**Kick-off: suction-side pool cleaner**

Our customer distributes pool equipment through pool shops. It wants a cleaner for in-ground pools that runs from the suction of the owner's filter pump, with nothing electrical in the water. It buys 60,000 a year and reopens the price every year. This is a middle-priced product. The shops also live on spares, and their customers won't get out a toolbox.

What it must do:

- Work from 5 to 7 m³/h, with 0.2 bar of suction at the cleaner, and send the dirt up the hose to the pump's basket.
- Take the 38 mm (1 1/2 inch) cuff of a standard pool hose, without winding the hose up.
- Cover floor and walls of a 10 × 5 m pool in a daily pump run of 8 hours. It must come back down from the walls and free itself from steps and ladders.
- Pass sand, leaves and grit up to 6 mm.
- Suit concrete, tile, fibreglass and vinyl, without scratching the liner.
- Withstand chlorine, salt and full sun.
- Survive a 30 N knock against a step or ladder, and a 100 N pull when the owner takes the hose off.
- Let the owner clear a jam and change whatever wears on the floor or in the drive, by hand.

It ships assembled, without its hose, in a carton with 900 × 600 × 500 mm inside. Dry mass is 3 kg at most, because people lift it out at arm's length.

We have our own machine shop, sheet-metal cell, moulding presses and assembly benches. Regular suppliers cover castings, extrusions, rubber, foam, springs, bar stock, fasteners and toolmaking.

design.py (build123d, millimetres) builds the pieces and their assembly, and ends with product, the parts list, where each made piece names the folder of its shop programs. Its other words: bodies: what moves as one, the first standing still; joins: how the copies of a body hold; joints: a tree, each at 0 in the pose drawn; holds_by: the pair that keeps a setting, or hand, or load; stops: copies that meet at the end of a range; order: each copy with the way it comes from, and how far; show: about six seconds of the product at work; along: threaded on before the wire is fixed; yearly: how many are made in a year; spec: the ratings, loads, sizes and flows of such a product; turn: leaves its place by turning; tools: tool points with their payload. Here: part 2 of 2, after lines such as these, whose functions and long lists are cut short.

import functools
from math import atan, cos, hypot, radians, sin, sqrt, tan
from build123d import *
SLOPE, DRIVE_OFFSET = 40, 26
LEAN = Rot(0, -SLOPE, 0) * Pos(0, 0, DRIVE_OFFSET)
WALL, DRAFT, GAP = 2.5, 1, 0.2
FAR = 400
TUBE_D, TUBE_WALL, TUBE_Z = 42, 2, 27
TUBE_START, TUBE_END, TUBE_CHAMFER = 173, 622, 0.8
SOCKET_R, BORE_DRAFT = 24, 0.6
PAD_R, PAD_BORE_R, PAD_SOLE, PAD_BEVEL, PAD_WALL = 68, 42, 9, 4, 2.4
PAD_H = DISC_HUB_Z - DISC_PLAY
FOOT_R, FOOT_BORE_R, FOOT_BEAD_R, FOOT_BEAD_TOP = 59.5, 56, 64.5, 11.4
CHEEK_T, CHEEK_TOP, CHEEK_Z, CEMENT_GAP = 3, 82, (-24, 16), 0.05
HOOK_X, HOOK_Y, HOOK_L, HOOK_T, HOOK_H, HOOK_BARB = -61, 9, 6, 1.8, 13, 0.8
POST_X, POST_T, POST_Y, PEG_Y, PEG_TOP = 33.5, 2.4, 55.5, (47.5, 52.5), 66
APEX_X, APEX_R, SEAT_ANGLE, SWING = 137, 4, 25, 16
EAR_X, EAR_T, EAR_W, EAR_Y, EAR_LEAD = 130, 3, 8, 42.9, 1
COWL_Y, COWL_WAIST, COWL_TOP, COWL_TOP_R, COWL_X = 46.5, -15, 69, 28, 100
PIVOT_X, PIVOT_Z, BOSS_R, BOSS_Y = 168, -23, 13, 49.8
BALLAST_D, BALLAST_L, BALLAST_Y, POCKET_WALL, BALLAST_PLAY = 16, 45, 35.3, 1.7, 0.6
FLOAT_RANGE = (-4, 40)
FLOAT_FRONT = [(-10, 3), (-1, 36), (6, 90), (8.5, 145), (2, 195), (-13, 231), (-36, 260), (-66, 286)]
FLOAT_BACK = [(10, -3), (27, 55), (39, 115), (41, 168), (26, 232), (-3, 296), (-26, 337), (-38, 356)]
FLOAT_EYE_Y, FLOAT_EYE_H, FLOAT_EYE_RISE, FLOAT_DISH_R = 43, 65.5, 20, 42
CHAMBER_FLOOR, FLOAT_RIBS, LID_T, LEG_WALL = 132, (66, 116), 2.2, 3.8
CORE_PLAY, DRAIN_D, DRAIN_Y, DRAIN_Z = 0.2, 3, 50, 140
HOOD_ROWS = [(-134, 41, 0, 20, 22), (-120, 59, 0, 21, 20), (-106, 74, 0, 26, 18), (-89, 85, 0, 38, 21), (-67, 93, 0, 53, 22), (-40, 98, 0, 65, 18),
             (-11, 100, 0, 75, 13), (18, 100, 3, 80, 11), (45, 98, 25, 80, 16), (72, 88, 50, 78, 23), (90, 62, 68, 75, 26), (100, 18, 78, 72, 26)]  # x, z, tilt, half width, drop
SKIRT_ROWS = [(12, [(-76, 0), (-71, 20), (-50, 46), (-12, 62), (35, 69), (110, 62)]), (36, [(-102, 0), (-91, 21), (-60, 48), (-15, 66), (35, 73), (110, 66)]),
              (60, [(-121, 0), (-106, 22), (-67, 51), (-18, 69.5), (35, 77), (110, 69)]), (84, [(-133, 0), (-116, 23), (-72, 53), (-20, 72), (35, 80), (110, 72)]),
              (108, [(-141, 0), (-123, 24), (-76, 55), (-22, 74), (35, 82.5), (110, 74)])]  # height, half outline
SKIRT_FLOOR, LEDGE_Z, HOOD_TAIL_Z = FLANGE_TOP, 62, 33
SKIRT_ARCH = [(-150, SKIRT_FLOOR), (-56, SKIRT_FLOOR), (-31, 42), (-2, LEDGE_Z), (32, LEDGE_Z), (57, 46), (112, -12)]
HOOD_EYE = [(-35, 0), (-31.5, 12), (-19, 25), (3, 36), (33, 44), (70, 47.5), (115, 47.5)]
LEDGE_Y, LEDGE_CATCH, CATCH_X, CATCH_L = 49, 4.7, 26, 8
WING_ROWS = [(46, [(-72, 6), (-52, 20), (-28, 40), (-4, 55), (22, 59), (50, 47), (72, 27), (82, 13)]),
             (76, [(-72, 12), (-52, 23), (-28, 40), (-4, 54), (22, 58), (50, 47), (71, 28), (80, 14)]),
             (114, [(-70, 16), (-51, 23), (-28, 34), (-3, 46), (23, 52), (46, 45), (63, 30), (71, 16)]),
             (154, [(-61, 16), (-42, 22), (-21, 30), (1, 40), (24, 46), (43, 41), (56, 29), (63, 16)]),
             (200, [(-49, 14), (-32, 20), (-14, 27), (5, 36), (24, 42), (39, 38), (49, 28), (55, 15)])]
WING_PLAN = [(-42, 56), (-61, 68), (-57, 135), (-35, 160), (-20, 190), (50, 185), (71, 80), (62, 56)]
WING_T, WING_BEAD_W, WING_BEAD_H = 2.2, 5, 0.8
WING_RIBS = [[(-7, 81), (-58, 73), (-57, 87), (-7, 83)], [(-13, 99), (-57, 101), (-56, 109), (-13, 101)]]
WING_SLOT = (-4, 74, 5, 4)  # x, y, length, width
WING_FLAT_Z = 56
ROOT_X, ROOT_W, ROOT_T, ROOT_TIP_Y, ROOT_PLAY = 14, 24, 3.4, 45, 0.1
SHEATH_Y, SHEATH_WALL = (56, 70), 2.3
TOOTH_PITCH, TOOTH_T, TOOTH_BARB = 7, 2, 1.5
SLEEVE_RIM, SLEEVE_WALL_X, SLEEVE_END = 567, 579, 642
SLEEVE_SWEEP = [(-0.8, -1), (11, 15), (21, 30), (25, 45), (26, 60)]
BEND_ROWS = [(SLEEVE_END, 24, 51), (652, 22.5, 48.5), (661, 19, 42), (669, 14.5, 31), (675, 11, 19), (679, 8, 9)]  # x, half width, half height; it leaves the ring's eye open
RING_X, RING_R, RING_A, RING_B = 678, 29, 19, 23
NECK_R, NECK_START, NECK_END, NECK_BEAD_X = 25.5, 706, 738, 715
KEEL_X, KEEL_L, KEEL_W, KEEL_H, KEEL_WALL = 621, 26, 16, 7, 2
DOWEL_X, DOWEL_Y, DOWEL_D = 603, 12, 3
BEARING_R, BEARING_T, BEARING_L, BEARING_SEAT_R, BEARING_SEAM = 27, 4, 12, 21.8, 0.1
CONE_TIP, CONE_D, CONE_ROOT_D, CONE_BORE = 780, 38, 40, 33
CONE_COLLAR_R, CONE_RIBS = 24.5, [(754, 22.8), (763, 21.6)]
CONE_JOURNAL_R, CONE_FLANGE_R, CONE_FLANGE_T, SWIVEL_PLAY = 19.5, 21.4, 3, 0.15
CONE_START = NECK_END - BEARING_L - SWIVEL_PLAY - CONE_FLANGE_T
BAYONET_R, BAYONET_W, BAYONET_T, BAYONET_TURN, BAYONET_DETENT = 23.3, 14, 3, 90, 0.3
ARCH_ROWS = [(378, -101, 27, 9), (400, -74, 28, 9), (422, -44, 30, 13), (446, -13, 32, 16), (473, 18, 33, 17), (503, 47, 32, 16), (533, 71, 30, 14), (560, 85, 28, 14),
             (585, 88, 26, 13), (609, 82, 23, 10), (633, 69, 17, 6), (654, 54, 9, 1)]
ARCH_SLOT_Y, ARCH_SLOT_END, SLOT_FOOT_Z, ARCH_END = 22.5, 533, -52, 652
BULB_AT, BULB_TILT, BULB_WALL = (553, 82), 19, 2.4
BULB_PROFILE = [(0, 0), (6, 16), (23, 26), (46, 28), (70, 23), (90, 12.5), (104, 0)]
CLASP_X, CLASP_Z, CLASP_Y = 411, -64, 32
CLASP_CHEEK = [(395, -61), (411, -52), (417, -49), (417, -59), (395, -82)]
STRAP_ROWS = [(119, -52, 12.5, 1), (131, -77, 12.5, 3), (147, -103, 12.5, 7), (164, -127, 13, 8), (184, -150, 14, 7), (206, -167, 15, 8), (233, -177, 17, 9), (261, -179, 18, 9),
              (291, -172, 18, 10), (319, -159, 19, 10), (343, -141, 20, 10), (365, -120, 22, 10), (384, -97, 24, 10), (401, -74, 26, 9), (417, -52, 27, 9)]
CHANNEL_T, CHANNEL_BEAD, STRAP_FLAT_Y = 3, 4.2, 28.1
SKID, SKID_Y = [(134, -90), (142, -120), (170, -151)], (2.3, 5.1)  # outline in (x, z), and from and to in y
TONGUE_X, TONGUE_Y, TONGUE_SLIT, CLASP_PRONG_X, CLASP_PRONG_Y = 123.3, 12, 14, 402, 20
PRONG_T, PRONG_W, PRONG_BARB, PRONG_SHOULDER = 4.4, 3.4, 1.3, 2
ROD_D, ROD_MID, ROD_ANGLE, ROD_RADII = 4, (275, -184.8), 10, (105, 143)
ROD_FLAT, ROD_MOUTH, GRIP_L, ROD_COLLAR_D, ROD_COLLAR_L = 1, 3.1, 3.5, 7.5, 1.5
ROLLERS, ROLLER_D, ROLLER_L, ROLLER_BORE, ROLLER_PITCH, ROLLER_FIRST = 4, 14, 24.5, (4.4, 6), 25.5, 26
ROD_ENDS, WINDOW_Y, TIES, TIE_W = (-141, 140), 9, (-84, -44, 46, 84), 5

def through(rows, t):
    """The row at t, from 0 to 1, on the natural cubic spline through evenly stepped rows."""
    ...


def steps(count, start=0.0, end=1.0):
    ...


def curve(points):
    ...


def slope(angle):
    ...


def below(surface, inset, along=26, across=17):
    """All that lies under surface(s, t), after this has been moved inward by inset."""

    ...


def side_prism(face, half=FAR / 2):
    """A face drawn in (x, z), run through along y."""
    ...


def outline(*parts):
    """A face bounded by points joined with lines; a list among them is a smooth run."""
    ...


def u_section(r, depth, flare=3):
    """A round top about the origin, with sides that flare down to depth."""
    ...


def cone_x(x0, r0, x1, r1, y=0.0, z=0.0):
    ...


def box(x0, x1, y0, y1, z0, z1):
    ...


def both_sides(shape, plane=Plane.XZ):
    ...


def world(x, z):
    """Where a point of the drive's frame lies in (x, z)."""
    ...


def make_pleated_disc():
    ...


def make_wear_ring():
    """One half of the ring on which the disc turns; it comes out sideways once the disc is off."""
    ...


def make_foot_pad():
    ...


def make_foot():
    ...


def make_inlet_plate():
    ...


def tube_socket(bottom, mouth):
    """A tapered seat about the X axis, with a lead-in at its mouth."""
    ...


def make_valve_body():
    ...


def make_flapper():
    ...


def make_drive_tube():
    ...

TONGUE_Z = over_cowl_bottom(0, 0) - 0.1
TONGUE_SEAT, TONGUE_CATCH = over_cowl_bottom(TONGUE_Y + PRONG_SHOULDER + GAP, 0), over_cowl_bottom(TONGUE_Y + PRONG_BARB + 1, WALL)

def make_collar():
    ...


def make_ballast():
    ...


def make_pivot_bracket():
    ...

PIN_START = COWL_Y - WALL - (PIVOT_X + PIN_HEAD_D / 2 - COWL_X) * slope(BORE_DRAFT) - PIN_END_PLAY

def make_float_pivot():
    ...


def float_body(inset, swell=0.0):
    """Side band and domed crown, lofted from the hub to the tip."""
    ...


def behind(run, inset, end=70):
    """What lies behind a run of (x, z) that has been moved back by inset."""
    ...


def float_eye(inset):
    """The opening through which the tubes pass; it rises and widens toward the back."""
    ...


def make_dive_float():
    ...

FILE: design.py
def float_lid_room(inset):
    floor = side_prism(outline((-90, CHAMBER_FLOOR + inset - 3), (60, CHAMBER_FLOOR + inset + 2), (60, 400), (-90, 400)))
    clear = TUBE_Z + TUBE_D / 2 + 1 - PIVOT_Z
    groove = Plane.YZ.offset(150) * Pos(0, clear - FLOAT_DISH_R) * u_section(FLOAT_DISH_R + inset, 60)
    dish = Rot(0, -SLOPE - FLOAT_RANGE[1], 0) * Solid.extrude(groove, (250, 0, 0))  # for the upper tube
    return floor - behind(FLOAT_BACK, -inset - 0.3) - float_eye(inset + 0.6) - dish


def make_float_lid():
    with BuildPart() as lid:
        add(float_lid_room(0))
        add(float_lid_room(LID_T), mode=Mode.SUBTRACT)
        add(behind(FLOAT_FRONT, WALL), mode=Mode.INTERSECT)
        add(float_body(WALL + 0.03), mode=Mode.INTERSECT)
        add(both_sides(cone_x(30, DRAIN_D / 2, 50, DRAIN_D / 2, DRAIN_Y, DRAIN_Z)), mode=Mode.SUBTRACT)
    return lid.part


def make_float_core():
    """Closed-cell foam gives the lift, so the lid is a cover and need not be tight."""
    with BuildPart() as core:
        add(float_lid_room(LID_T + CORE_PLAY))
        add(behind(FLOAT_FRONT, WALL + CORE_PLAY), mode=Mode.INTERSECT)
        add(float_body(WALL + CORE_PLAY), mode=Mode.INTERSECT)
    return core.part


# ---------------------------------------------------------------- hood and wings


def hood_surface(s, t):
    x, z, tilt, half, drop = through(HOOD_ROWS, s)
    f = (2 * t - 1) * (1 + 6.5 / max(half, 40))
    fall = drop * (0.6 * f**2 + 0.4 * f**6)
    return Vector(x - fall * sin(radians(tilt)), half * f, z - fall * cos(radians(tilt)))


@functools.cache
def hood_dome(inset):
    return below(hood_surface, inset, 30, 21)


@functools.cache
def skirt_tub(inset):
    """The boat-shaped flank of the hood."""

    def flank(s, t):
        z, *flat = through([(z, *(v for x, y in half[:0:-1] for v in (x, -y)), *(v for p in half for v in p)) for z, half in SKIRT_ROWS], s)
        return Vector(*through(list(zip(flat[::2], flat[1::2])), t), z)

    wires = []
    for s in steps(7):
        points = []
        for t in steps(31):
            normal = (flank(s, t + 1e-4) - flank(s, t - 1e-4)).cross(flank(s + 1e-4, t) - flank(s - 1e-4, t)).normalized()
            points.append(flank(s, t) + Vector(normal.X, normal.Y) * (inset / (normal.X**2 + normal.Y**2)))
        wires.append(Wire([curve(points), Edge.make_line(points[-1], points[0])]))
    return Solid.make_loft(wires)


def over_arch(inset):
    with BuildSketch() as region:
        with BuildLine():
            FilletPolyline(*SKIRT_ARCH, radius=14)
            Polyline(SKIRT_ARCH[-1], (SKIRT_ARCH[-1][0], 150), (SKIRT_ARCH[0][0], 150), SKIRT_ARCH[0])
        make_face()
        if inset:
            offset(amount=-inset, kind=Kind.INTERSECTION)
    return side_prism(region.face())


def hood_eye():
    run = [(x, -y) for x, y in HOOD_EYE[:0:-1]] + HOOD_EYE
    grown = [(x - 0.6 * (x < 0), y + 0.6 * (y > 0) - 0.6 * (y < 0)) for x, y in run]
    return Solid.make_loft([Wire([e := curve([(x, y, z) for x, y in points]), Edge.make_line(e @ 1, e @ 0)]) for z, points in ((0, grown), (120, run))], ruled=True)


def make_hood():
    with BuildPart() as hood:
        add(hood_dome(0))
        add(skirt_tub(0), mode=Mode.INTERSECT)
        add(hood_dome(WALL), mode=Mode.SUBTRACT)
        add(hood_eye(), mode=Mode.SUBTRACT)
        add(box(0, 150, -100, 100, 0, HOOD_TAIL_Z), mode=Mode.SUBTRACT)
    return hood.part


def skirt_openings():
    """The room for foot and collar, the window for the foot's hooks, and the notches for its pegs."""
    barb_y = LEDGE_Y - LEDGE_CATCH
    with BuildPart() as openings:
        with BuildSketch():
            with Locations((80, 0)):
                Rectangle(200, 2 * LEDGE_Y)
            with BuildSketch(mode=Mode.PRIVATE) as nose:
                Circle(FOOT_R + 0.5)
                Rectangle(200, 2 * LEDGE_Y, mode=Mode.INTERSECT)
            add(nose.sketch)
            with Locations(*[(CATCH_X, side * (barb_y + 5)) for side in (1, -1)]):  # catches under the collar's rim
                Rectangle(CATCH_L, 10, mode=Mode.SUBTRACT)
            with Locations((POST_X, 0)):
                Rectangle(POST_T + 0.4, 2 * PEG_Y[1] + 0.2)
        extrude(amount=LEDGE_Z + 8)
        with BuildSketch(Plane.XY.offset(SKIRT_FLOOR - 1)):
            with Locations((HOOK_X, 0)):
                Rectangle(HOOK_L + 0.4, 2 * HOOK_Y + 0.2)
        extrude(amount=HOOK_H + 2, taper=-BORE_DRAFT)
    return openings.part


ROOT_Z = WING_FLAT_Z - ROOT_T
TEETH_X = [ROOT_X + k * TOOTH_PITCH for k in (-1, 0, 1)]


def sheath_rooms():
    """The slot for a wing's tongue, under three ribs."""
    low, high = ROOT_Z - ROOT_PLAY + 0.05, WING_FLAT_Z + ROOT_PLAY - 0.05
    with BuildPart() as room:
        with BuildSketch(Plane.XZ.offset(0.2 - SHEATH_Y[0])):
            with Locations((ROOT_X, (low + LEDGE_Z - 0.5) / 2)):
                Rectangle(ROOT_W + 2 * ROOT_PLAY, LEDGE_Z - 0.5 - low)
            with Locations(*[(x, high) for x in TEETH_X]):
                Rectangle(TOOTH_T, 10, align=(Align.CENTER, Align.MIN), mode=Mode.SUBTRACT)
        extrude(amount=SHEATH_Y[0] - SHEATH_Y[1] - 2, taper=-BORE_DRAFT)
    return both_sides(room.solid())


def wing_sheaths():
    (y0, y1), floor = SHEATH_Y, ROOT_Z - ROOT_PLAY - SHEATH_WALL
    with BuildPart() as sheath:
        with BuildSketch(Plane.XY.offset(floor)):
            with Locations((ROOT_X, (y0 + y1) / 2)):
                Rectangle(ROOT_W + 2 * SHEATH_WALL, y1 - y0 - 0.3)
        extrude(amount=LEDGE_Z + 1 - floor, taper=-BORE_DRAFT)
        with BuildSketch(Plane.YZ):  # a tooth at the inner end of each rib
            tip = WING_FLAT_Z - TOOTH_BARB
            Polygon((LEDGE_Y + 0.4, LEDGE_Z + 1), (LEDGE_Y + 0.5, tip), (LEDGE_Y + 1.3, tip), (y0 - 1.5, WING_FLAT_Z + ROOT_PLAY), (y0 + 1, WING_FLAT_Z + ROOT_PLAY), (y0 + 1, LEDGE_Z + 1), align=None)
        tooth = extrude(amount=2 * ROOT_W, mode=Mode.PRIVATE)
        add([tooth & Solid.extrude_taper(Pos(x, y0, tip - 1) * Face.make_rect(TOOTH_T - 0.2, 20), (0, 0, 12), -BORE_DRAFT) for x in TEETH_X])
        add(sheath_rooms()[0], mode=Mode.SUBTRACT)
    return both_sides(sheath.solid())


def make_hood_skirt():
    with BuildPart() as skirt:
        add(skirt_tub(0))
        add(over_arch(0), mode=Mode.INTERSECT)
        add(skirt_tub(WALL) & over_arch(WALL), mode=Mode.SUBTRACT)
        add(hood_dome(WALL), mode=Mode.INTERSECT)
        with BuildSketch(Plane.XY.offset(SKIRT_FLOOR + 1)):  # lugs for the foot's hooks
            with Locations((HOOK_X - 2.5, HOOK_Y + 1.2), (HOOK_X - 2.5, -HOOK_Y - 1.2)):
                Rectangle(9, 2.6)
        extrude(amount=HOOK_H - 1, taper=BORE_DRAFT)
        add(skirt_openings(), mode=Mode.SUBTRACT)
        add(wing_sheaths())
        add(box(0, 150, -100, 100, 0, HOOD_TAIL_Z), mode=Mode.SUBTRACT)
    return skirt.part


def wing_surface(s, t):
    y, *flat = through([(y, *(v for p in row for v in p)) for y, row in WING_ROWS], s)
    x, z = through(list(zip(flat[::2], flat[1::2])), t)
    return Vector(x, y, z)


@functools.cache
def under_wing(inset):
    return below(wing_surface, inset, 9, 22)


def wing_plan(inset):
    with BuildSketch() as plan:
        Polygon(*WING_PLAN[::-1], align=None)
        fillet(plan.vertices().sort_by_distance((*WING_PLAN[3], 0))[0], 25)
        fillet([plan.vertices().sort_by_distance((*WING_PLAN[i], 0))[0] for i in (2, 4, 6)], 12)
        fillet([plan.vertices().sort_by_distance((*WING_PLAN[i], 0))[0] for i in (1, 5)], 6)
        if inset:
            offset(amount=-inset, kind=Kind.INTERSECTION)
    return plan.face()


def make_left_wing():
    with BuildSketch() as field:  # lies lower than the bead and the two ribs
        add(wing_plan(WING_BEAD_W))
        with Locations((10, 55)):
            Rectangle(160, 26)
        for rib in WING_RIBS:
            add(outline(*rib), mode=Mode.SUBTRACT)
    with BuildPart() as wing:
        extrude(wing_plan(0), amount=80, dir=(0, 0, 1))
        add(under_wing(-WING_BEAD_H), mode=Mode.INTERSECT)
        add(Solid.extrude(field.face(), (0, 0, 90)) - under_wing(0), mode=Mode.SUBTRACT)
        add(under_wing(WING_T) & box(-FAR, FAR, 0, FAR, -FAR, ROOT_Z), mode=Mode.SUBTRACT)
        add(box(-FAR, FAR, 0, FAR, WING_FLAT_Z, FAR), mode=Mode.SUBTRACT)  # the flat on its crown
        add(box(ROOT_X - ROOT_W / 2 - SHEATH_WALL - 1, POST_X + POST_T + 1, 0, SHEATH_Y[1] + 0.1, 0, FAR), mode=Mode.SUBTRACT)
        with BuildSketch(Plane.XY.offset(ROOT_Z)) as tongue:
            with Locations((ROOT_X, ROOT_TIP_Y)):
                Rectangle(ROOT_W, SHEATH_Y[1] + 1 - ROOT_TIP_Y, align=(Align.CENTER, Align.MIN))
            chamfer(tongue.vertices().group_by(Axis.Y)[0], 2)
            with Locations(*[(x, LEDGE_Y + 0.3) for x in TEETH_X]):
                Rectangle(TOOTH_T + 1, SHEATH_Y[0] - LEDGE_Y - 1.3, align=(Align.CENTER, Align.MIN), mode=Mode.SUBTRACT)
        extrude(amount=ROOT_T)
        with Locations((*WING_SLOT[:2], 40)):
            Box(*WING_SLOT[2:], 60, mode=Mode.SUBTRACT)
    return wing.part


def make_right_wing():
    with BuildPart() as wing:
        add(make_left_wing())
        mirror(about=Plane.XZ, mode=Mode.REPLACE)
    return wing.part


# ---------------------------------------------------------------- head and swivel


def vault(x, half, height):
    """Half of the sleeve's section, standing on the seam."""
    y, r = half + (height - half) * slope(DRAFT), half
    a, b = Vector(x, r, height - r), Vector(x, -r, height - r)
    return Wire([Edge.make_line((x, y, 0), a), Edge.make_three_point_arc(a, (x, 0, height), b), Edge.make_line(b, (x, -y, 0)), Edge.make_line((x, -y, 0), (x, y, 0))])


def u_bend(inset, start):
    rows = [through(BEND_ROWS, t) for t in steps(11)]
    nose = Solid.make_loft([vault(x - inset * 1.6 * t, half - inset * (1 - 0.2 * t), height - inset * (1 - 0.3 * t)) for (x, half, height), t in zip(rows, steps(11))])
    x, half, height = BEND_ROWS[0]
    return nose + Solid.extrude(Face(vault(x, half - inset, height - inset)), (start - x, 0, 0))


def ring_passage(inset):
    with BuildPart() as ring:
        with BuildSketch(Plane.XZ):
            with Locations((RING_R, 0)):
                Ellipse(RING_A - inset, RING_B - inset)
            split(bisect_by=Plane.XZ, keep=Keep.BOTTOM)
        revolve()
    return Pos(RING_X, 0, 0) * Rot(0, 0, 180) * ring.solid()


def half_turn(*points):
    """The half of a body of revolution about X that stands on the seam."""
    return Solid.revolve(outline((points[0][0], 0), *points, (points[-1][0], 0)), 180, Axis.X)


def head_socket():
    """The tube's socket and the sleeve's mouth."""
    r, lean = TUBE_D / 2, slope(BORE_DRAFT)
    half = lambda x: r + 0.45 + (SLEEVE_WALL_X - x) * lean
    mouth = Solid.make_loft([vault(x, half(x), TUBE_Z + half(x)) for x in (SLEEVE_RIM - 40, SLEEVE_WALL_X)], ruled=True)
    seat = Pos(0, 0, TUBE_Z) * tube_socket(TUBE_END, SLEEVE_WALL_X) & Solid.extrude(Face(vault(SLEEVE_WALL_X, half(SLEEVE_WALL_X), TUBE_Z + half(SLEEVE_WALL_X))), (60, 0, 0))
    return mouth.fuse(seat, cone_x(TUBE_END, r - TUBE_WALL, TUBE_END + 4, r - TUBE_WALL - 0.1, z=TUBE_Z)).solid()


def before_sleeve(side):
    """What lies before the sleeve's swept rim, in the top (side 1) or the bottom (-1)."""
    return side_prism(outline((400, -1), [(SLEEVE_RIM + side * x, z) for x, z in SLEEVE_SWEEP], (400, 60)))


def head_shell(side):
    with BuildPart() as coring:  # under the socket
        with BuildSketch():
            with Locations(((SLEEVE_WALL_X + TUBE_END + WALL) / 2, 0)):
                Rectangle(TUBE_END - SLEEVE_WALL_X - WALL, 2 * (SOCKET_R - WALL) + 0.8)
            with Locations((DOWEL_X, DOWEL_Y), (DOWEL_X, -DOWEL_Y)):
                Circle(DOWEL_D / 2 + (1.5 if side > 0 else 0.05), mode=Mode.SUBTRACT)
        extrude(amount=14, taper=DRAFT)
        add(cone_x(SLEEVE_WALL_X, SOCKET_R, TUBE_END + 5, SOCKET_R, z=TUBE_Z), mode=Mode.SUBTRACT)
    nose, lean = BEND_ROWS[-1][0] - 0.1, 60 * slope(DRAFT)
    with BuildPart() as shell:
        add(u_bend(0, SLEEVE_RIM - 35) & side_prism(outline((FAR, 0), (nose, 0), (nose - 2 * lean, 60), (FAR, 60))))
        add(ring_passage(0))
        add(half_turn((NECK_START - 4, NECK_R - 7), (NECK_BEAD_X - 3, NECK_R + 1), (NECK_BEAD_X, NECK_R + 1.5), (NECK_BEAD_X + 2, NECK_R), (NECK_END - 0.2, NECK_R), (NECK_END, BEARING_SEAT_R)))
        add(before_sleeve(side), mode=Mode.SUBTRACT)
        start, end = TUBE_END + 3, nose - 1.6 * WALL
        chamber = u_bend(WALL, start - 1) & side_prism(outline((start, 0), (end, 0), (end - 3 * lean, 60), (start + lean, 60)))
        add([chamber, ring_passage(WALL), head_socket(), coring.part], mode=Mode.SUBTRACT)
        room_r, shoulder = BAYONET_R + GAP, NECK_END - BEARING_L + BAYONET_T + 0.1
        add(half_turn((NECK_START - 2, CONE_BORE / 2), (NECK_BEAD_X - 2.5, room_r), (shoulder, room_r), (shoulder + 0.1, BEARING_SEAT_R), (NECK_END - 0.8, BEARING_SEAT_R),
                      (NECK_END + 0.1, BEARING_SEAT_R + 0.6)), mode=Mode.SUBTRACT)
        add(half_turn((shoulder - 1, room_r), (NECK_END + 1, room_r)) & box(0, 2 * FAR, -FAR, FAR, 0, BAYONET_W / 2 + 0.4), mode=Mode.SUBTRACT)  # keyways for the bearing's lugs
        ring = half_turn((shoulder - BAYONET_T, NECK_R - 1), (shoulder + 1, NECK_R - 1)) - half_turn((0, BEARING_SEAT_R), (2 * FAR, BEARING_SEAT_R))
        add(ring & box(0, 2 * FAR, BAYONET_W / 2 + 0.05, BAYONET_W / 2 + 2.5, 0, FAR))  # their stop, and the detent behind them
        y, r = BAYONET_W / 2 + 1.6, BAYONET_R - BAYONET_DETENT + 2
        add(ring & cone_x(shoulder - BAYONET_T - 1, 2, shoulder + 2, 2, -y, sqrt(r**2 - y**2)))
    return shell.part


def keel(inset, draft=BORE_DRAFT, height=KEEL_H):
    with BuildPart() as post:
        with BuildSketch(Plane.XY.offset(TUBE_Z + SOCKET_R - 4)):
            with Locations((KEEL_X, 0)):
                RectangleRounded(KEEL_L - 2 * inset, KEEL_W - 2 * inset, 5 - inset)
        extrude(amount=height + 4, taper=draft)
    return post.solid()


def head_crown(swell):
    return cone_x(SLEEVE_WALL_X, SOCKET_R + swell, SLEEVE_END, SOCKET_R + swell, z=TUBE_Z)


def make_head_top():
    with BuildPart() as head:
        add(head_shell(1))
        add((keel(0) - keel(KEEL_WALL, -BORE_DRAFT) - head_crown(-1)).solid())  # a hollow keel for the arch
        with BuildSketch():
            with Locations((DOWEL_X, DOWEL_Y), (DOWEL_X, -DOWEL_Y)):
                Circle(DOWEL_D / 2 + 0.05)
        extrude(amount=5, taper=DRAFT, mode=Mode.SUBTRACT)
    return head.part


def make_head_bottom():
    with BuildPart() as head:
        add(head_shell(-1))
        with Locations((DOWEL_X, DOWEL_Y, -1.25), (DOWEL_X, -DOWEL_Y, -1.25)):
            Cone(DOWEL_D / 2 - 0.15, DOWEL_D / 2, 3.5)
    return head.part


def make_swivel_bearing():
    """One half, about the X axis, with the neck's end at x = 0."""
    bore, r = CONE_JOURNAL_R + SWIVEL_PLAY, BEARING_SEAT_R - 0.05
    with BuildPart() as lug:
        add(half_turn((-BEARING_L + 0.1, r - 0.5), (-BEARING_L + 0.8, BAYONET_R), (BAYONET_T - BEARING_L - 0.1, BAYONET_R), (BAYONET_T - BEARING_L, r - 0.5)))
        add(box(-BEARING_L, 0, -BAYONET_W / 2, BAYONET_W / 2, 0, BEARING_R), mode=Mode.INTERSECT)
    with BuildPart() as bearing:
        add(half_turn((-BEARING_L, bore), (-BEARING_L + 0.1, r), (0, r), (0.2, BEARING_R), (BEARING_T - 1, BEARING_R), (BEARING_T - 0.15, BEARING_R - 1), (BEARING_T, bore)))
        add(lug.part)
        add(cone_x(-BEARING_L - 1, bore, BEARING_T + 1, bore), mode=Mode.SUBTRACT)
        split(bisect_by=Plane.XY.offset(BEARING_SEAM / 2))
    return bearing.part


def make_hose_cone():
    z = lambda x: x - NECK_END
    r, root, bore, face, flange = CONE_D / 2, CONE_ROOT_D / 2, CONE_BORE / 2, BEARING_T + SWIVEL_PLAY, z(CONE_START + CONE_FLANGE_T)
    ribs = [p for x, tip in CONE_RIBS for p in ((root + 0.2, z(x) - 1.8), (tip, z(x) - 1), (tip, z(x) + 0.6), (root, z(x) + 2))]
    with BuildPart() as cone:
        with BuildSketch(Plane.XZ):
            Polygon((bore + 0.5, z(CONE_START)), (CONE_FLANGE_R - 0.8, z(CONE_START)), (CONE_FLANGE_R, z(CONE_START + 0.8)), (CONE_FLANGE_R, flange - 0.1), (CONE_JOURNAL_R, flange),
                    (CONE_JOURNAL_R, face), (CONE_COLLAR_R, face + 0.1), (CONE_COLLAR_R, face + 1.6), (root + 0.6, face + 2.4),
                    *ribs, (r, z(CONE_TIP) - 1), (r - 0.6, z(CONE_TIP)), (bore - 0.2, z(CONE_TIP)), align=None)
        revolve()
    return cone.part


# ---------------------------------------------------------------- arch, strap and rollers


def channel_line(rows, t, side, reach=1.0, count=13):
    """Points across the channel at t: on its hollow face (side 1), its middle (0) or its back (-1)."""
    x, z, half, depth = through(rows, t)
    (x0, z0, *_), (x1, z1, *_) = through(rows, t - 1e-4), through(rows, t + 1e-4)
    out, points = Vector(z1 - z0, 0, x0 - x1).normalized(), []
    for s in steps(count, -reach, reach):
        rest = max(1 - s * s, 0)
        rise, thick = -4 * depth * s * rest / half, (CHANNEL_BEAD - (CHANNEL_BEAD - CHANNEL_T) * min(2 * rest, 1)) / 2
        points.append(Vector(x, half * s, z) + out * (depth * rest**2) + (Vector(0, rise, 0) - out) * (side * thick / hypot(1, rise)))
    return points


def channel(rows):
    wires = []
    for t in steps(2 * len(rows) + 1):
        hollow, middle, back = (channel_line(rows, t, side) for side in (1, 0, -1))
        bead = Vector(0, CHANNEL_BEAD / 2, 0)
        wires.append(Wire([curve(hollow), Edge.make_three_point_arc(hollow[-1], middle[-1] + bead, back[-1]), curve(back[::-1]), Edge.make_three_point_arc(back[0], middle[0] - bead, hollow[0])]))
    return Solid.make_loft(wires)


def under_channel(rows, side, margin):
    """All that lies under a face of the channel, which is carried on past the rails by margin half widths."""
    skin = Shell.make_loft([Wire([curve(channel_line(rows, t, side, 1 + margin, 13 + round(12 * margin)))]) for t in steps(2 * len(rows) + 1)])
    return Solid.extrude(skin.face(), (0, 0, -FAR))


def arch_slot():
    with BuildPart() as slot:
        with BuildSketch(Plane.XY.offset(SLOT_FOOT_Z)):
            with Locations((ARCH_SLOT_END - 120, 0)):
                SlotOverall(240, 2 * ARCH_SLOT_Y - 1.5)
        extrude(amount=180, taper=-BORE_DRAFT)
    return slot.solid()


def prong_slots():
    return both_sides(box(CLASP_PRONG_X - PRONG_T / 2 - GAP, CLASP_PRONG_X + PRONG_T / 2 + GAP, CLASP_PRONG_Y - PRONG_W - PRONG_BARB - 0.6, CLASP_PRONG_Y + 0.1, CLASP_Z - 5, CLASP_Z + 5))


def make_arch():
    under_arch = under_channel(ARCH_ROWS, 0, 0.5)
    saddle = (keel(-KEEL_WALL, -DRAFT, 30) & under_arch) - head_crown(CEMENT_GAP)  # sits on the head's crown, round its keel
    socket = keel(-CEMENT_GAP, height=25) & Pos(0, 0, -CHANNEL_T / 2) * under_arch
    cheek = Pos(0, CLASP_Y - 1.4, CLASP_Z) * Rot(DRAFT, 0, 0) * Pos(0, 0, -CLASP_Z) * side_prism(outline(*CLASP_CHEEK), 1.4)
    over_clasp = Solid.extrude_taper(Pos(CLASP_X, 0, CLASP_Z + WALL) * Face.make_rect(60, 2 * (CLASP_Y - 2.8)), (0, 0, 20), -DRAFT)
    with BuildPart() as arch:
        add(channel(ARCH_ROWS))
        add([box(350, 450, -50, 50, -130, CLASP_Z), box(ARCH_END, 700, -50, 50, 0, 100)], mode=Mode.SUBTRACT)
        add(arch_slot(), mode=Mode.SUBTRACT)
        add(box(CLASP_PRONG_X - 6, CLASP_X + 20, 1.5 - CLASP_Y, CLASP_Y - 1.5, CLASP_Z, CLASP_Z + WALL) - under_arch)  # clasp
        add(both_sides(cheek - over_clasp))
        add(prong_slots(), mode=Mode.SUBTRACT)
        add(saddle)
        add(socket, mode=Mode.SUBTRACT)
    return arch.part


BULB_PLACE = Pos(BULB_AT[0], 0, BULB_AT[1]) * Rot(0, BULB_TILT, 0)


def make_arch_float():
    with BuildPart() as cap:
        add(bulb(0))
        add(bulb(BULB_WALL), mode=Mode.SUBTRACT)
        add(under_channel(ARCH_ROWS, 1, 1), mode=Mode.SUBTRACT)
    return cap.part


def bulb(inset):
    edge = Edge.make_spline([Vector(x, -r) for x, r in BULB_PROFILE[:0:-1]] + [Vector(p) for p in BULB_PROFILE])
    moved = [edge @ t - Vector(0, 0, 1).cross(edge % t) * inset for t in steps(16, 0.5, 1)]
    profile = [(inset, 0), *((p.X, p.Y) for p in moved[1:-1]), (BULB_PROFILE[-1][0] - 1.3 * inset, 0)]
    return BULB_PLACE * Solid.revolve(outline(profile), 360, Axis.X).rotate(Axis.X, -90)


def on_rod(s):
    """The place at s along the roller rod from its middle, with X along the rod."""
    r = ROD_RADII[s > 0]
    a, a0 = radians(ROD_ANGLE) + s / r, radians(ROD_ANGLE)
    return Pos(ROD_MID[0] + r * (sin(a) - sin(a0)), 0, ROD_MID[1] + r * (cos(a0) - cos(a))) * Rot(0, -a / radians(1), 0)


def rod_path(start, end):
    stations = [start, 0, end] if start < 0 < end else [start, end]
    return Wire([Edge.make_three_point_arc(*(on_rod(s).position for s in (a, (a + b) / 2, b))) for a, b in zip(stations, stations[1:])])


def along_rod(diameter, start, end):
    return Solid.sweep(Face(Wire.make_circle(diameter / 2, Plane(on_rod(start) * Rot(0, 90, 0)))), rod_path(start, end))


ROLLER_AT = [side * (ROLLER_FIRST + k * ROLLER_PITCH) for side in (-1, 1) for k in range(ROLLERS)]


def roller_windows():
    """From and to in x, for each row of rollers."""
    reach = lambda s, way: (on_rod(s) * Pos(way * (ROLLER_L / 2 + 0.5), 0, 0)).position.X + way * 4.9 * abs(sin(radians(on_rod(s).orientation.Y)))
    return [(reach(min(row), -1), reach(max(row), 1)) for row in (ROLLER_AT[:ROLLERS], ROLLER_AT[ROLLERS:])]


def rod_trough(width, depth, past, up=1):
    """A U-section run along the rod and past its ends; its round side is up (1) or down (-1)."""
    start, end = ROD_ENDS[0] - past, ROD_ENDS[1] + past
    return Solid.sweep(on_rod(start) * Plane((0, 0, 0), x_dir=(0, up, 0), z_dir=(1, 0, 0)).location * u_section(width / 2, depth), rod_path(start, end))


def under_rod(depth, width):
    """A band along the rod that begins at depth under its axis."""
    return Solid.sweep(on_rod(ROD_ENDS[0]) * Rot(0, 90, 0) * Pos(depth + ROD_D / 2 + 0.5, 0) * Face.make_rect(ROD_D + 1, width), rod_path(*ROD_ENDS))

def rod_grips(margin):
    """Slabs at both ends of each window, in which the groove has barbs in place of a roof."""
    ends = [x + way * GRIP_L / 4 for window in roller_windows() for x, way in zip(window, (-1, 1))]
    level = lambda x: min((on_rod(s).position for s in steps(282, *ROD_ENDS)), key=lambda p: abs(p.X - x)).Z
    return [upright(x, 1.5 * GRIP_L + 2 * margin, level(x), -DRAFT) for x in ends]


def upright(x, length, z, draft=DRAFT):
    """A drafted slab across the strap that is length thick at z."""
    return Solid.extrude_taper(Pos(x, 0, z - 20) * Face.make_rect(length + 40 * slope(draft), 60), (0, 0, 45), draft)


def hoop(s, radius, length):
    """A slice of a cylinder round the rod."""
    top = (on_rod(s) * Pos(0, 0, WINDOW_Y)).position
    return on_rod(s) * cone_x(-30, radius, 30, radius) & upright(top.X, length, top.Z)


def prongs(x, y, start, shoulder, catch):
    """Two barbed prongs that click through a slot."""
    inner, step = y - PRONG_W, y + PRONG_SHOULDER
    face = outline((inner - 0.3, start), (step + 0.2, start), (step, shoulder), (y, shoulder), (y, catch), (y + PRONG_BARB, catch), (y + PRONG_BARB, catch + 0.6), (y - 1, catch + 5), (inner, catch + 5))
    return both_sides((Solid.extrude(Plane.YZ.offset(x - PRONG_T) * face, (2 * PRONG_T, 0, 0)) & upright(x, PRONG_T, shoulder)).solid())


CLASP_CATCH = CLASP_Z + WALL + 0.1


def tongue_slit(inset):
    """It parts the strap's lower end, so that both prongs can spring."""
    y, z = TONGUE_Y - PRONG_W - 0.6 + inset, TONGUE_Z - TONGUE_SLIT
    return Solid.extrude(Plane.YZ.offset(TONGUE_X - 20) * Pos(0, z + y - inset) * Rot(0, 0, 180) * u_section(y - 0.2, 20, DRAFT), (40, 0, 0))


def skids():
    """Two ribs that ramp up to the lowest roller."""
    (_, top), _, (end, bottom) = SKID
    (inner, outer), lean = SKID_Y, (top - bottom) * slope(BORE_DRAFT)
    with BuildSketch() as side:
        Polygon(*SKID, (end, top), align=None)
        fillet(side.vertices().sort_by(Axis.X)[1], 12)
    rib = Solid.extrude(Plane.YZ * outline((inner, top), (outer, top), (outer - lean, bottom), (inner + lean, bottom)), (FAR, 0, 0))
    return both_sides((rib & side_prism(side.face()) & under_channel(STRAP_ROWS, 0, 0.5)).solid())


def make_strap():
    barbs = (along_rod(ROD_D + 2.6, *ROD_ENDS) & under_rod(ROD_FLAT + 0.1, 2 * ROD_D)) - under_rod(0, ROD_MOUTH)
    with BuildPart() as strap:
        add(channel(STRAP_ROWS))
        add([box(100, 200, -50, 50, TONGUE_Z, 0), box(350, 450, -50, 50, CLASP_Z - 0.05, 0), *both_sides(box(350, 450, STRAP_FLAT_Y, 50, -150, 0)), tongue_slit(0)], mode=Mode.SUBTRACT)
        add(skids())
        add([along_rod(ROD_D + 4.3, *ROD_ENDS), rod_trough(ROD_D + 4.4, 10, 2.5) - under_channel(STRAP_ROWS, 0, 0.5)])
        add(rod_trough(ROD_D + 0.2, 14, 0.5), mode=Mode.SUBTRACT)
        add([rod_trough(ROD_D + 0.14, 8, 1, -1) & slab for slab in rod_grips(0.2)], mode=Mode.SUBTRACT)
        add([barbs & slab for slab in rod_grips(0)])
        for x0, x1 in roller_windows():
            with BuildSketch(Plane.XY.offset(-205)):
                with Locations(((x0 + x1) / 2, 0)):
                    RectangleRounded(x1 - x0 + 0.6, 2 * WINDOW_Y + 0.6, 3)
            extrude(amount=110, taper=BORE_DRAFT, mode=Mode.SUBTRACT)
        for s in TIES:  # hoops that tie the two rails together behind the rollers
            add(hoop(s, WINDOW_Y + 2.2, TIE_W) - hoop(s, WINDOW_Y - 0.3, 2 * TIE_W) - on_rod(s) * box(-40, 40, -20, 20, -20, 2.5))
        ends = prongs(TONGUE_X, TONGUE_Y, TONGUE_Z - 8, TONGUE_SEAT - 0.05, TONGUE_CATCH) + prongs(CLASP_PRONG_X, CLASP_PRONG_Y, CLASP_Z - 20, CLASP_Z - 0.05, CLASP_CATCH)
        under_strap = under_channel(STRAP_ROWS, 0, 0.5) - box(100, 200, -50, 50, TONGUE_Z - 0.3, 0)
        add([prong - under_strap for prong in ends])
    return strap.part


def make_roller_rod():
    with BuildPart() as rod:
        add(along_rod(ROD_D, *ROD_ENDS))
        add([under_rod(ROD_FLAT, 2 * ROD_D) & slab for slab in rod_grips(0.9)], mode=Mode.SUBTRACT)  # flats for the strap's barbs
        add(on_rod(ROLLER_AT[ROLLERS - 1]) * cone_x(-ROLLER_L / 2 - 0.4 - ROD_COLLAR_L, ROD_COLLAR_D / 2, -ROLLER_L / 2 - 0.4, ROD_COLLAR_D / 2, z=0.4))  # for the lowest roller
    return rod.part


def make_roller():
    r, end, (waist, mouth) = ROLLER_D / 2, ROLLER_L / 2, ROLLER_BORE
    with BuildPart() as roller:
        with BuildSketch(Plane.XZ) as section:  # the bore flares at both ends, for the curved rod
            Polygon((mouth / 2, -end), (r - 0.2, -end), (r, 0), (r - 0.2, end), (mouth / 2, end), (waist / 2, 0), align=None)
            fillet([v for v in section.vertices() if v.X > r - 1 and abs(v.Y) > 1], 3)
        revolve()
    return roller.part


PIVOT = (world(PIVOT_X, PIVOT_Z)[0], 0, world(PIVOT_X, PIVOT_Z)[1])
SWIVEL = LEAN * Pos(NECK_END, 0, 0) * Rot(0, 90, 0)

if __name__ == "__main__":
    ring, tube, ballast, pin, bearing, roller = make_wear_ring(), make_drive_tube(), make_ballast(), make_float_pivot(), make_swivel_bearing(), make_roller()
    assembly = Compound(children=[
        Location() * make_foot(),  # Foot-1
        Location() * make_foot_pad(),  # Foot pad-1
        Location() * make_pleated_disc(),  # Pleated disc-1
        *[Rot(0, 0, angle) * ring for angle in (0, 180)],  # Wear ring
        LEAN * make_valve_body(),  # Valve body-1
        LEAN * Pos(APEX_X, 0, 0) * Rot(0, -SWING / 2, 0) * make_flapper(),  # Flapper-1
        LEAN * make_inlet_plate(),  # Inlet plate-1
        *[LEAN * Pos(TUBE_START, 0, side * TUBE_Z) * tube for side in (1, -1)],  # Drive tube
        LEAN * make_collar(),  # Collar-1
        *[LEAN * Pos(EAR_X - BALLAST_L - BALLAST_PLAY, side * BALLAST_Y, COWL_WAIST) * ballast for side in (1, -1)],  # Ballast
        LEAN * make_pivot_bracket(),  # Pivot bracket-1
        *[Pos(PIVOT) * Pos(0, side * PIN_START, 0) * Rot(-90 * side, 0, 0) * pin for side in (1, -1)],  # Float pivot
        Pos(PIVOT) * make_dive_float(),  # Dive float-1
        Pos(PIVOT) * make_float_lid(),  # Float lid-1
        Pos(PIVOT) * make_float_core(),  # Float core-1
        Location() * make_hood(),  # Hood-1
        Location() * make_hood_skirt(),  # Hood skirt-1
        Location() * make_left_wing(),  # Left wing-1
        Location() * make_right_wing(),  # Right wing-1
        LEAN * make_head_top(),  # Head top-1
        LEAN * Rot(180, 0, 0) * make_head_bottom(),  # Head bottom-1
        *[LEAN * Pos(NECK_END, 0, 0) * Rot(angle, 0, 0) * bearing for angle in (0, 180)],  # Swivel bearing
        SWIVEL * make_hose_cone(),  # Hose cone-1
        LEAN * make_arch(),  # Arch-1
        LEAN * make_arch_float(),  # Arch float-1
        LEAN * make_strap(),  # Strap-1
        LEAN * make_roller_rod(),  # Roller rod-1
        *[LEAN * on_rod(s) * Rot(0, 90, 0) * roller for s in ROLLER_AT],  # Roller
    ])


ALONG, ACROSS = [cos(radians(SLOPE)), 0, sin(radians(SLOPE))], [-sin(radians(SLOPE)), 0, cos(radians(SLOPE))]
BACK, UNDER = [-v for v in ALONG], [-v for v in ACROSS]
NAVY, BLUE, GREY, DARK_GREY = "#17246b plastic", "#1261bb plastic", "#6a6964 plastic", "#4c4d49 plastic"


def at(x, y=0, z=0):
    return list((LEAN * Pos(x, y, z)).position)


def way_of(place):
    return list((place * Pos(1, 0, 0)).position - place.position)


def made(name, material, finish):
    return {name: {"folder": name.lower().replace(" ", "_"), "material": material, "finish": finish}}


ROLLER_NAMES = [f"Roller-{k + 1}" for k in range(len(ROLLER_AT))]

# No motor, cable or board: the suction of the pool's filter pump is the only supply.
product = {
    "name": "Suction-side pool cleaner with twin drive tubes",
    "yearly": 60000,
    "pieces": {
        **made("Foot", "ASA", DARK_GREY), **made("Foot pad", "TPU", DARK_GREY), **made("Pleated disc", "TPU", BLUE), **made("Wear ring", "acetal (POM)", DARK_GREY),
        **made("Valve body", "ASA", GREY), **made("Flapper", "TPU", DARK_GREY), **made("Inlet plate", "acetal (POM)", DARK_GREY), **made("Drive tube", "PVC", GREY),
        **made("Collar", "ASA", GREY), **made("Ballast", "stainless steel 316", "stainless steel"), **made("Pivot bracket", "ASA", GREY),
        **made("Float pivot", "acetal (POM)", DARK_GREY), **made("Dive float", "ASA", GREY), **made("Float lid", "ASA", GREY),
        **made("Float core", "foam", "white foam"),  # expanded polypropylene
        **made("Hood", "ASA", NAVY), **made("Hood skirt", "ASA", NAVY), **made("Left wing", "TPU", DARK_GREY), **made("Right wing", "TPU", DARK_GREY),
        **made("Head top", "ASA", NAVY), **made("Head bottom", "ASA", NAVY), **made("Swivel bearing", "acetal (POM)", "#d6d3c8 plastic"), **made("Hose cone", "ASA", NAVY),
        **made("Arch", "ASA", NAVY), **made("Arch float", "ASA", NAVY), **made("Strap", "PP", NAVY), **made("Roller rod", "acetal (POM)", NAVY), **made("Roller", "PP", NAVY),
    },
    "bodies": {
        "cleaner": ["Foot-1", "Wear ring-1", "Wear ring-2"],
        "disc": ["Pleated disc-1"],
        "flapper": ["Flapper-1"],
        "dive float": ["Dive float-1", "Float lid-1", "Float core-1", "Float pivot-1", "Float pivot-2"],
        "hose cone": ["Hose cone-1"],
        **{name.lower().replace("-", " "): [name] for name in ROLLER_NAMES},
    },
    # "glue" is solvent cement; "weld" is ultrasonic, and the ridges that melt into its seams are left out
    "joins": [
        ["Foot-1", "Valve body-1", "glue"], ["Inlet plate-1", "Foot-1", "snap"], ["Foot pad-1", "Foot-1", "snap"], ["Pivot bracket-1", "Valve body-1", "snap"],
        ["Float pivot-1", "Dive float-1", "snap"], ["Float pivot-2", "Dive float-1", "snap"], ["Float lid-1", "Dive float-1", "glue"],
        ["Hood-1", "Hood skirt-1", "weld"], ["Hood skirt-1", "Foot-1", "snap"], ["Hood skirt-1", "Collar-1", "snap"],
        ["Left wing-1", "Hood skirt-1", "snap"], ["Right wing-1", "Hood skirt-1", "snap"],
        ["Drive tube-1", "Valve body-1", "glue"], ["Drive tube-2", "Valve body-1", "glue"], ["Drive tube-1", "Head top-1", "glue"], ["Drive tube-2", "Head bottom-1", "glue"],
        ["Head top-1", "Head bottom-1", "weld"], ["Arch-1", "Head top-1", "glue"], ["Arch float-1", "Arch-1", "weld"],
        ["Swivel bearing-1", "Head top-1", "snap"], ["Swivel bearing-2", "Head bottom-1", "snap"],
        ["Strap-1", "Collar-1", "snap"], ["Strap-1", "Arch-1", "snap"], ["Roller rod-1", "Strap-1", "snap"],
    ],
    "joints": [
        # The disc is soft: it also bends to the pool's floor and lets the cleaner rock
        {"name": "disc", "type": "hinge", "on": "cleaner", "moves": "disc", "at": [0, 0, PAD_H], "axis": [0, 0, 1]},
        # The flapper has no pin but rocks loose in its notch, and the "load" that throws and seats it is the suction
        {"name": "flapper", "type": "hinge", "on": "cleaner", "moves": "flapper", "at": at(APEX_X), "axis": [0, 1, 0], "range": [0, SWING], "holds_by": "load"},
        # The float swings free; its "load" is its buoyancy under water and its weight in air
        {"name": "dive float", "type": "hinge", "on": "cleaner", "moves": "dive float", "at": list(PIVOT), "axis": [0, 1, 0], "range": list(FLOAT_RANGE), "holds_by": "load"},
        {"name": "swivel", "type": "hinge", "on": "cleaner", "moves": "hose cone", "at": at(NECK_END), "axis": ALONG},
        *[{"name": name.lower().replace("-", " "), "type": "hinge", "on": "cleaner", "moves": name.lower().replace("-", " "),
           "at": list((LEAN * on_rod(s)).position), "axis": way_of(LEAN * on_rod(s))} for name, s in zip(ROLLER_NAMES, ROLLER_AT)],
    ],
    "stops": [
        *[{"joint": "flapper", "at": end, "between": ["Flapper-1", "Valve body-1"]} for end in (0, SWING)],
        *[{"joint": "dive float", "at": end, "between": ["Dive float-1", "Pivot bracket-1"]} for end in FLOAT_RANGE],
    ],
    # The sole is where it works; it carries no payload, since the debris goes up the hose.
    "tools": [{"on": "Foot pad-1", "at": [0, 0, 0], "payload_kg": 0}],
    "order": [
        {"put": ["Valve body-1"]},
        {"group": "collar", "steps": [{"put": ["Collar-1"]}, {"put": ["Ballast-1", "Ballast-2"], "from": ALONG, "travel": 70}]},
        {"put": ["@collar"], "from": BACK, "travel": 110},
        {"put": ["Foot-1"], "from": BACK, "travel": 110},
        {"group": "hood", "steps": [{"put": ["Hood skirt-1"]}, {"put": ["Hood-1"], "from": [0, 0, 1], "travel": 90}]},
        {"put": ["@hood"], "from": [0, 0, 1], "travel": 220},
        {"group": "float", "steps": [{"put": ["Dive float-1"]}, {"put": ["Float core-1"], "from": [1, 0, 0], "travel": 110}, {"put": ["Float lid-1"], "from": [1, 0, 0], "travel": 110}]},
        {"group": "bracket", "steps": [{"put": ["Pivot bracket-1"]}, {"put": ["@float"], "from": [0, 0, 1], "travel": 120},
                                       {"put": ["Float pivot-1"], "path": [[0, -16, 0], [80 * v for v in BACK]]}, {"put": ["Float pivot-2"], "path": [[0, 16, 0], [80 * v for v in BACK]]}]},
        {"put": ["@bracket"], "from": ALONG, "travel": 110},
        {"put": ["Drive tube-1", "Drive tube-2"], "from": ALONG, "travel": 150},
        {"group": "arch", "steps": [{"put": ["Arch-1"]}, {"put": ["Arch float-1"], "from": ACROSS, "travel": 60}]},
        {"group": "head", "steps": [{"put": ["Head bottom-1"]}, {"put": ["Head top-1"], "from": ACROSS, "travel": 60}, {"put": ["@arch"], "from": ACROSS, "travel": 140}]},
        {"put": ["@head"], "from": ALONG, "travel": 260},
        # What follows wears or clogs: it goes in by hand, and comes out the same way
        {"group": "swivel", "steps": [{"put": ["Hose cone-1"]}, {"put": ["Swivel bearing-1"], "from": ACROSS, "travel": 40}, {"put": ["Swivel bearing-2"], "from": UNDER, "travel": 40}]},
        {"put": ["@swivel"], "turn": {"at": at(NECK_END), "axis": ALONG, "angle": BAYONET_TURN}, "from": ALONG, "travel": 40},
        {"put": ["Flapper-1"], "path": [[65 * v for v in BACK], [0, 0, -90]]},
        {"put": ["Inlet plate-1"], "path": [[4 * v for v in BACK], [-6, 0, -8], [0, 0, -90]]},
        {"group": "rollers", "steps": [{"put": ["Roller rod-1"]}, *[{"put": [name], "along": "Roller rod-1"} for name in ROLLER_NAMES]]},
        {"group": "strap", "steps": [{"put": ["Strap-1"]}, {"put": ["@rollers"], "from": UNDER, "travel": 100}]},
        {"put": ["@strap"], "from": UNDER, "travel": 60},  # the strap springs, and is clicked in one end after the other
        {"put": ["Wear ring-1"], "from": [0, 1, 0], "travel": 70}, {"put": ["Wear ring-2"], "from": [0, -1, 0], "travel": 70},
        {"put": ["Pleated disc-1"], "from": [0, 0, -1], "travel": 30},
        {"put": ["Foot pad-1"], "from": [0, 0, -1], "travel": 30},
        {"put": ["Left wing-1"], "from": [0, 1, 0], "travel": 50}, {"put": ["Right wing-1"], "from": [0, -1, 0], "travel": 50},
    ],
    "show": [
        *[{"move": {"flapper": SWING * (k % 2 == 0), "disc": 4 * (k + 1), "swivel": 20 * (k + 1)}, "seconds": 0.2} for k in range(6)],
        *[{"move": {"flapper": SWING * (k % 2 == 0), "dive float": FLOAT_RANGE[1] * (k + 1) / 8, "disc": 24 + 4 * (k + 1), "swivel": 120 + 20 * (k + 1)}, "seconds": 0.25} for k in range(8)],
        {"move": {name.lower().replace("-", " "): 360 for name in ROLLER_NAMES}, "seconds": 0.8},
        *[{"move": {"flapper": SWING * (k % 2 == 0), "dive float": FLOAT_RANGE[1] + (FLOAT_RANGE[0] - FLOAT_RANGE[1]) * (k + 1) / 8, "disc": 56 + 4 * (k + 1), "swivel": 280 + 10 * (k + 1)},
           "seconds": 0.25} for k in range(8)],
    ],
    "spec": {
        "grams": 2300,
        "flows": [{"of": "water", "bar": 0.2, "in": [0, 0, PAD_SOLE + 2], "out": at(CONE_TIP - 3), "open": {"flapper": seat}, "bore": 20} for seat in (0, SWING)],  # the 0.2 bar is suction
        "loads": [
            {"joint": "dive float", "newtons": 30},  # a knock on the crown, against the stops
            {"on": "Strap-1", "newtons": 30, "way": ACROSS, "at": at(ROD_MID[0], 0, ROD_MID[1])},  # a bump on a step
            {"on": "Hose cone-1", "newtons": 100, "way": ALONG, "at": at(CONE_TIP)},  # pulling the hose off
            {"in": "Valve body-1", "bar": 0.5},  # the water hammer
        ],
    },
}
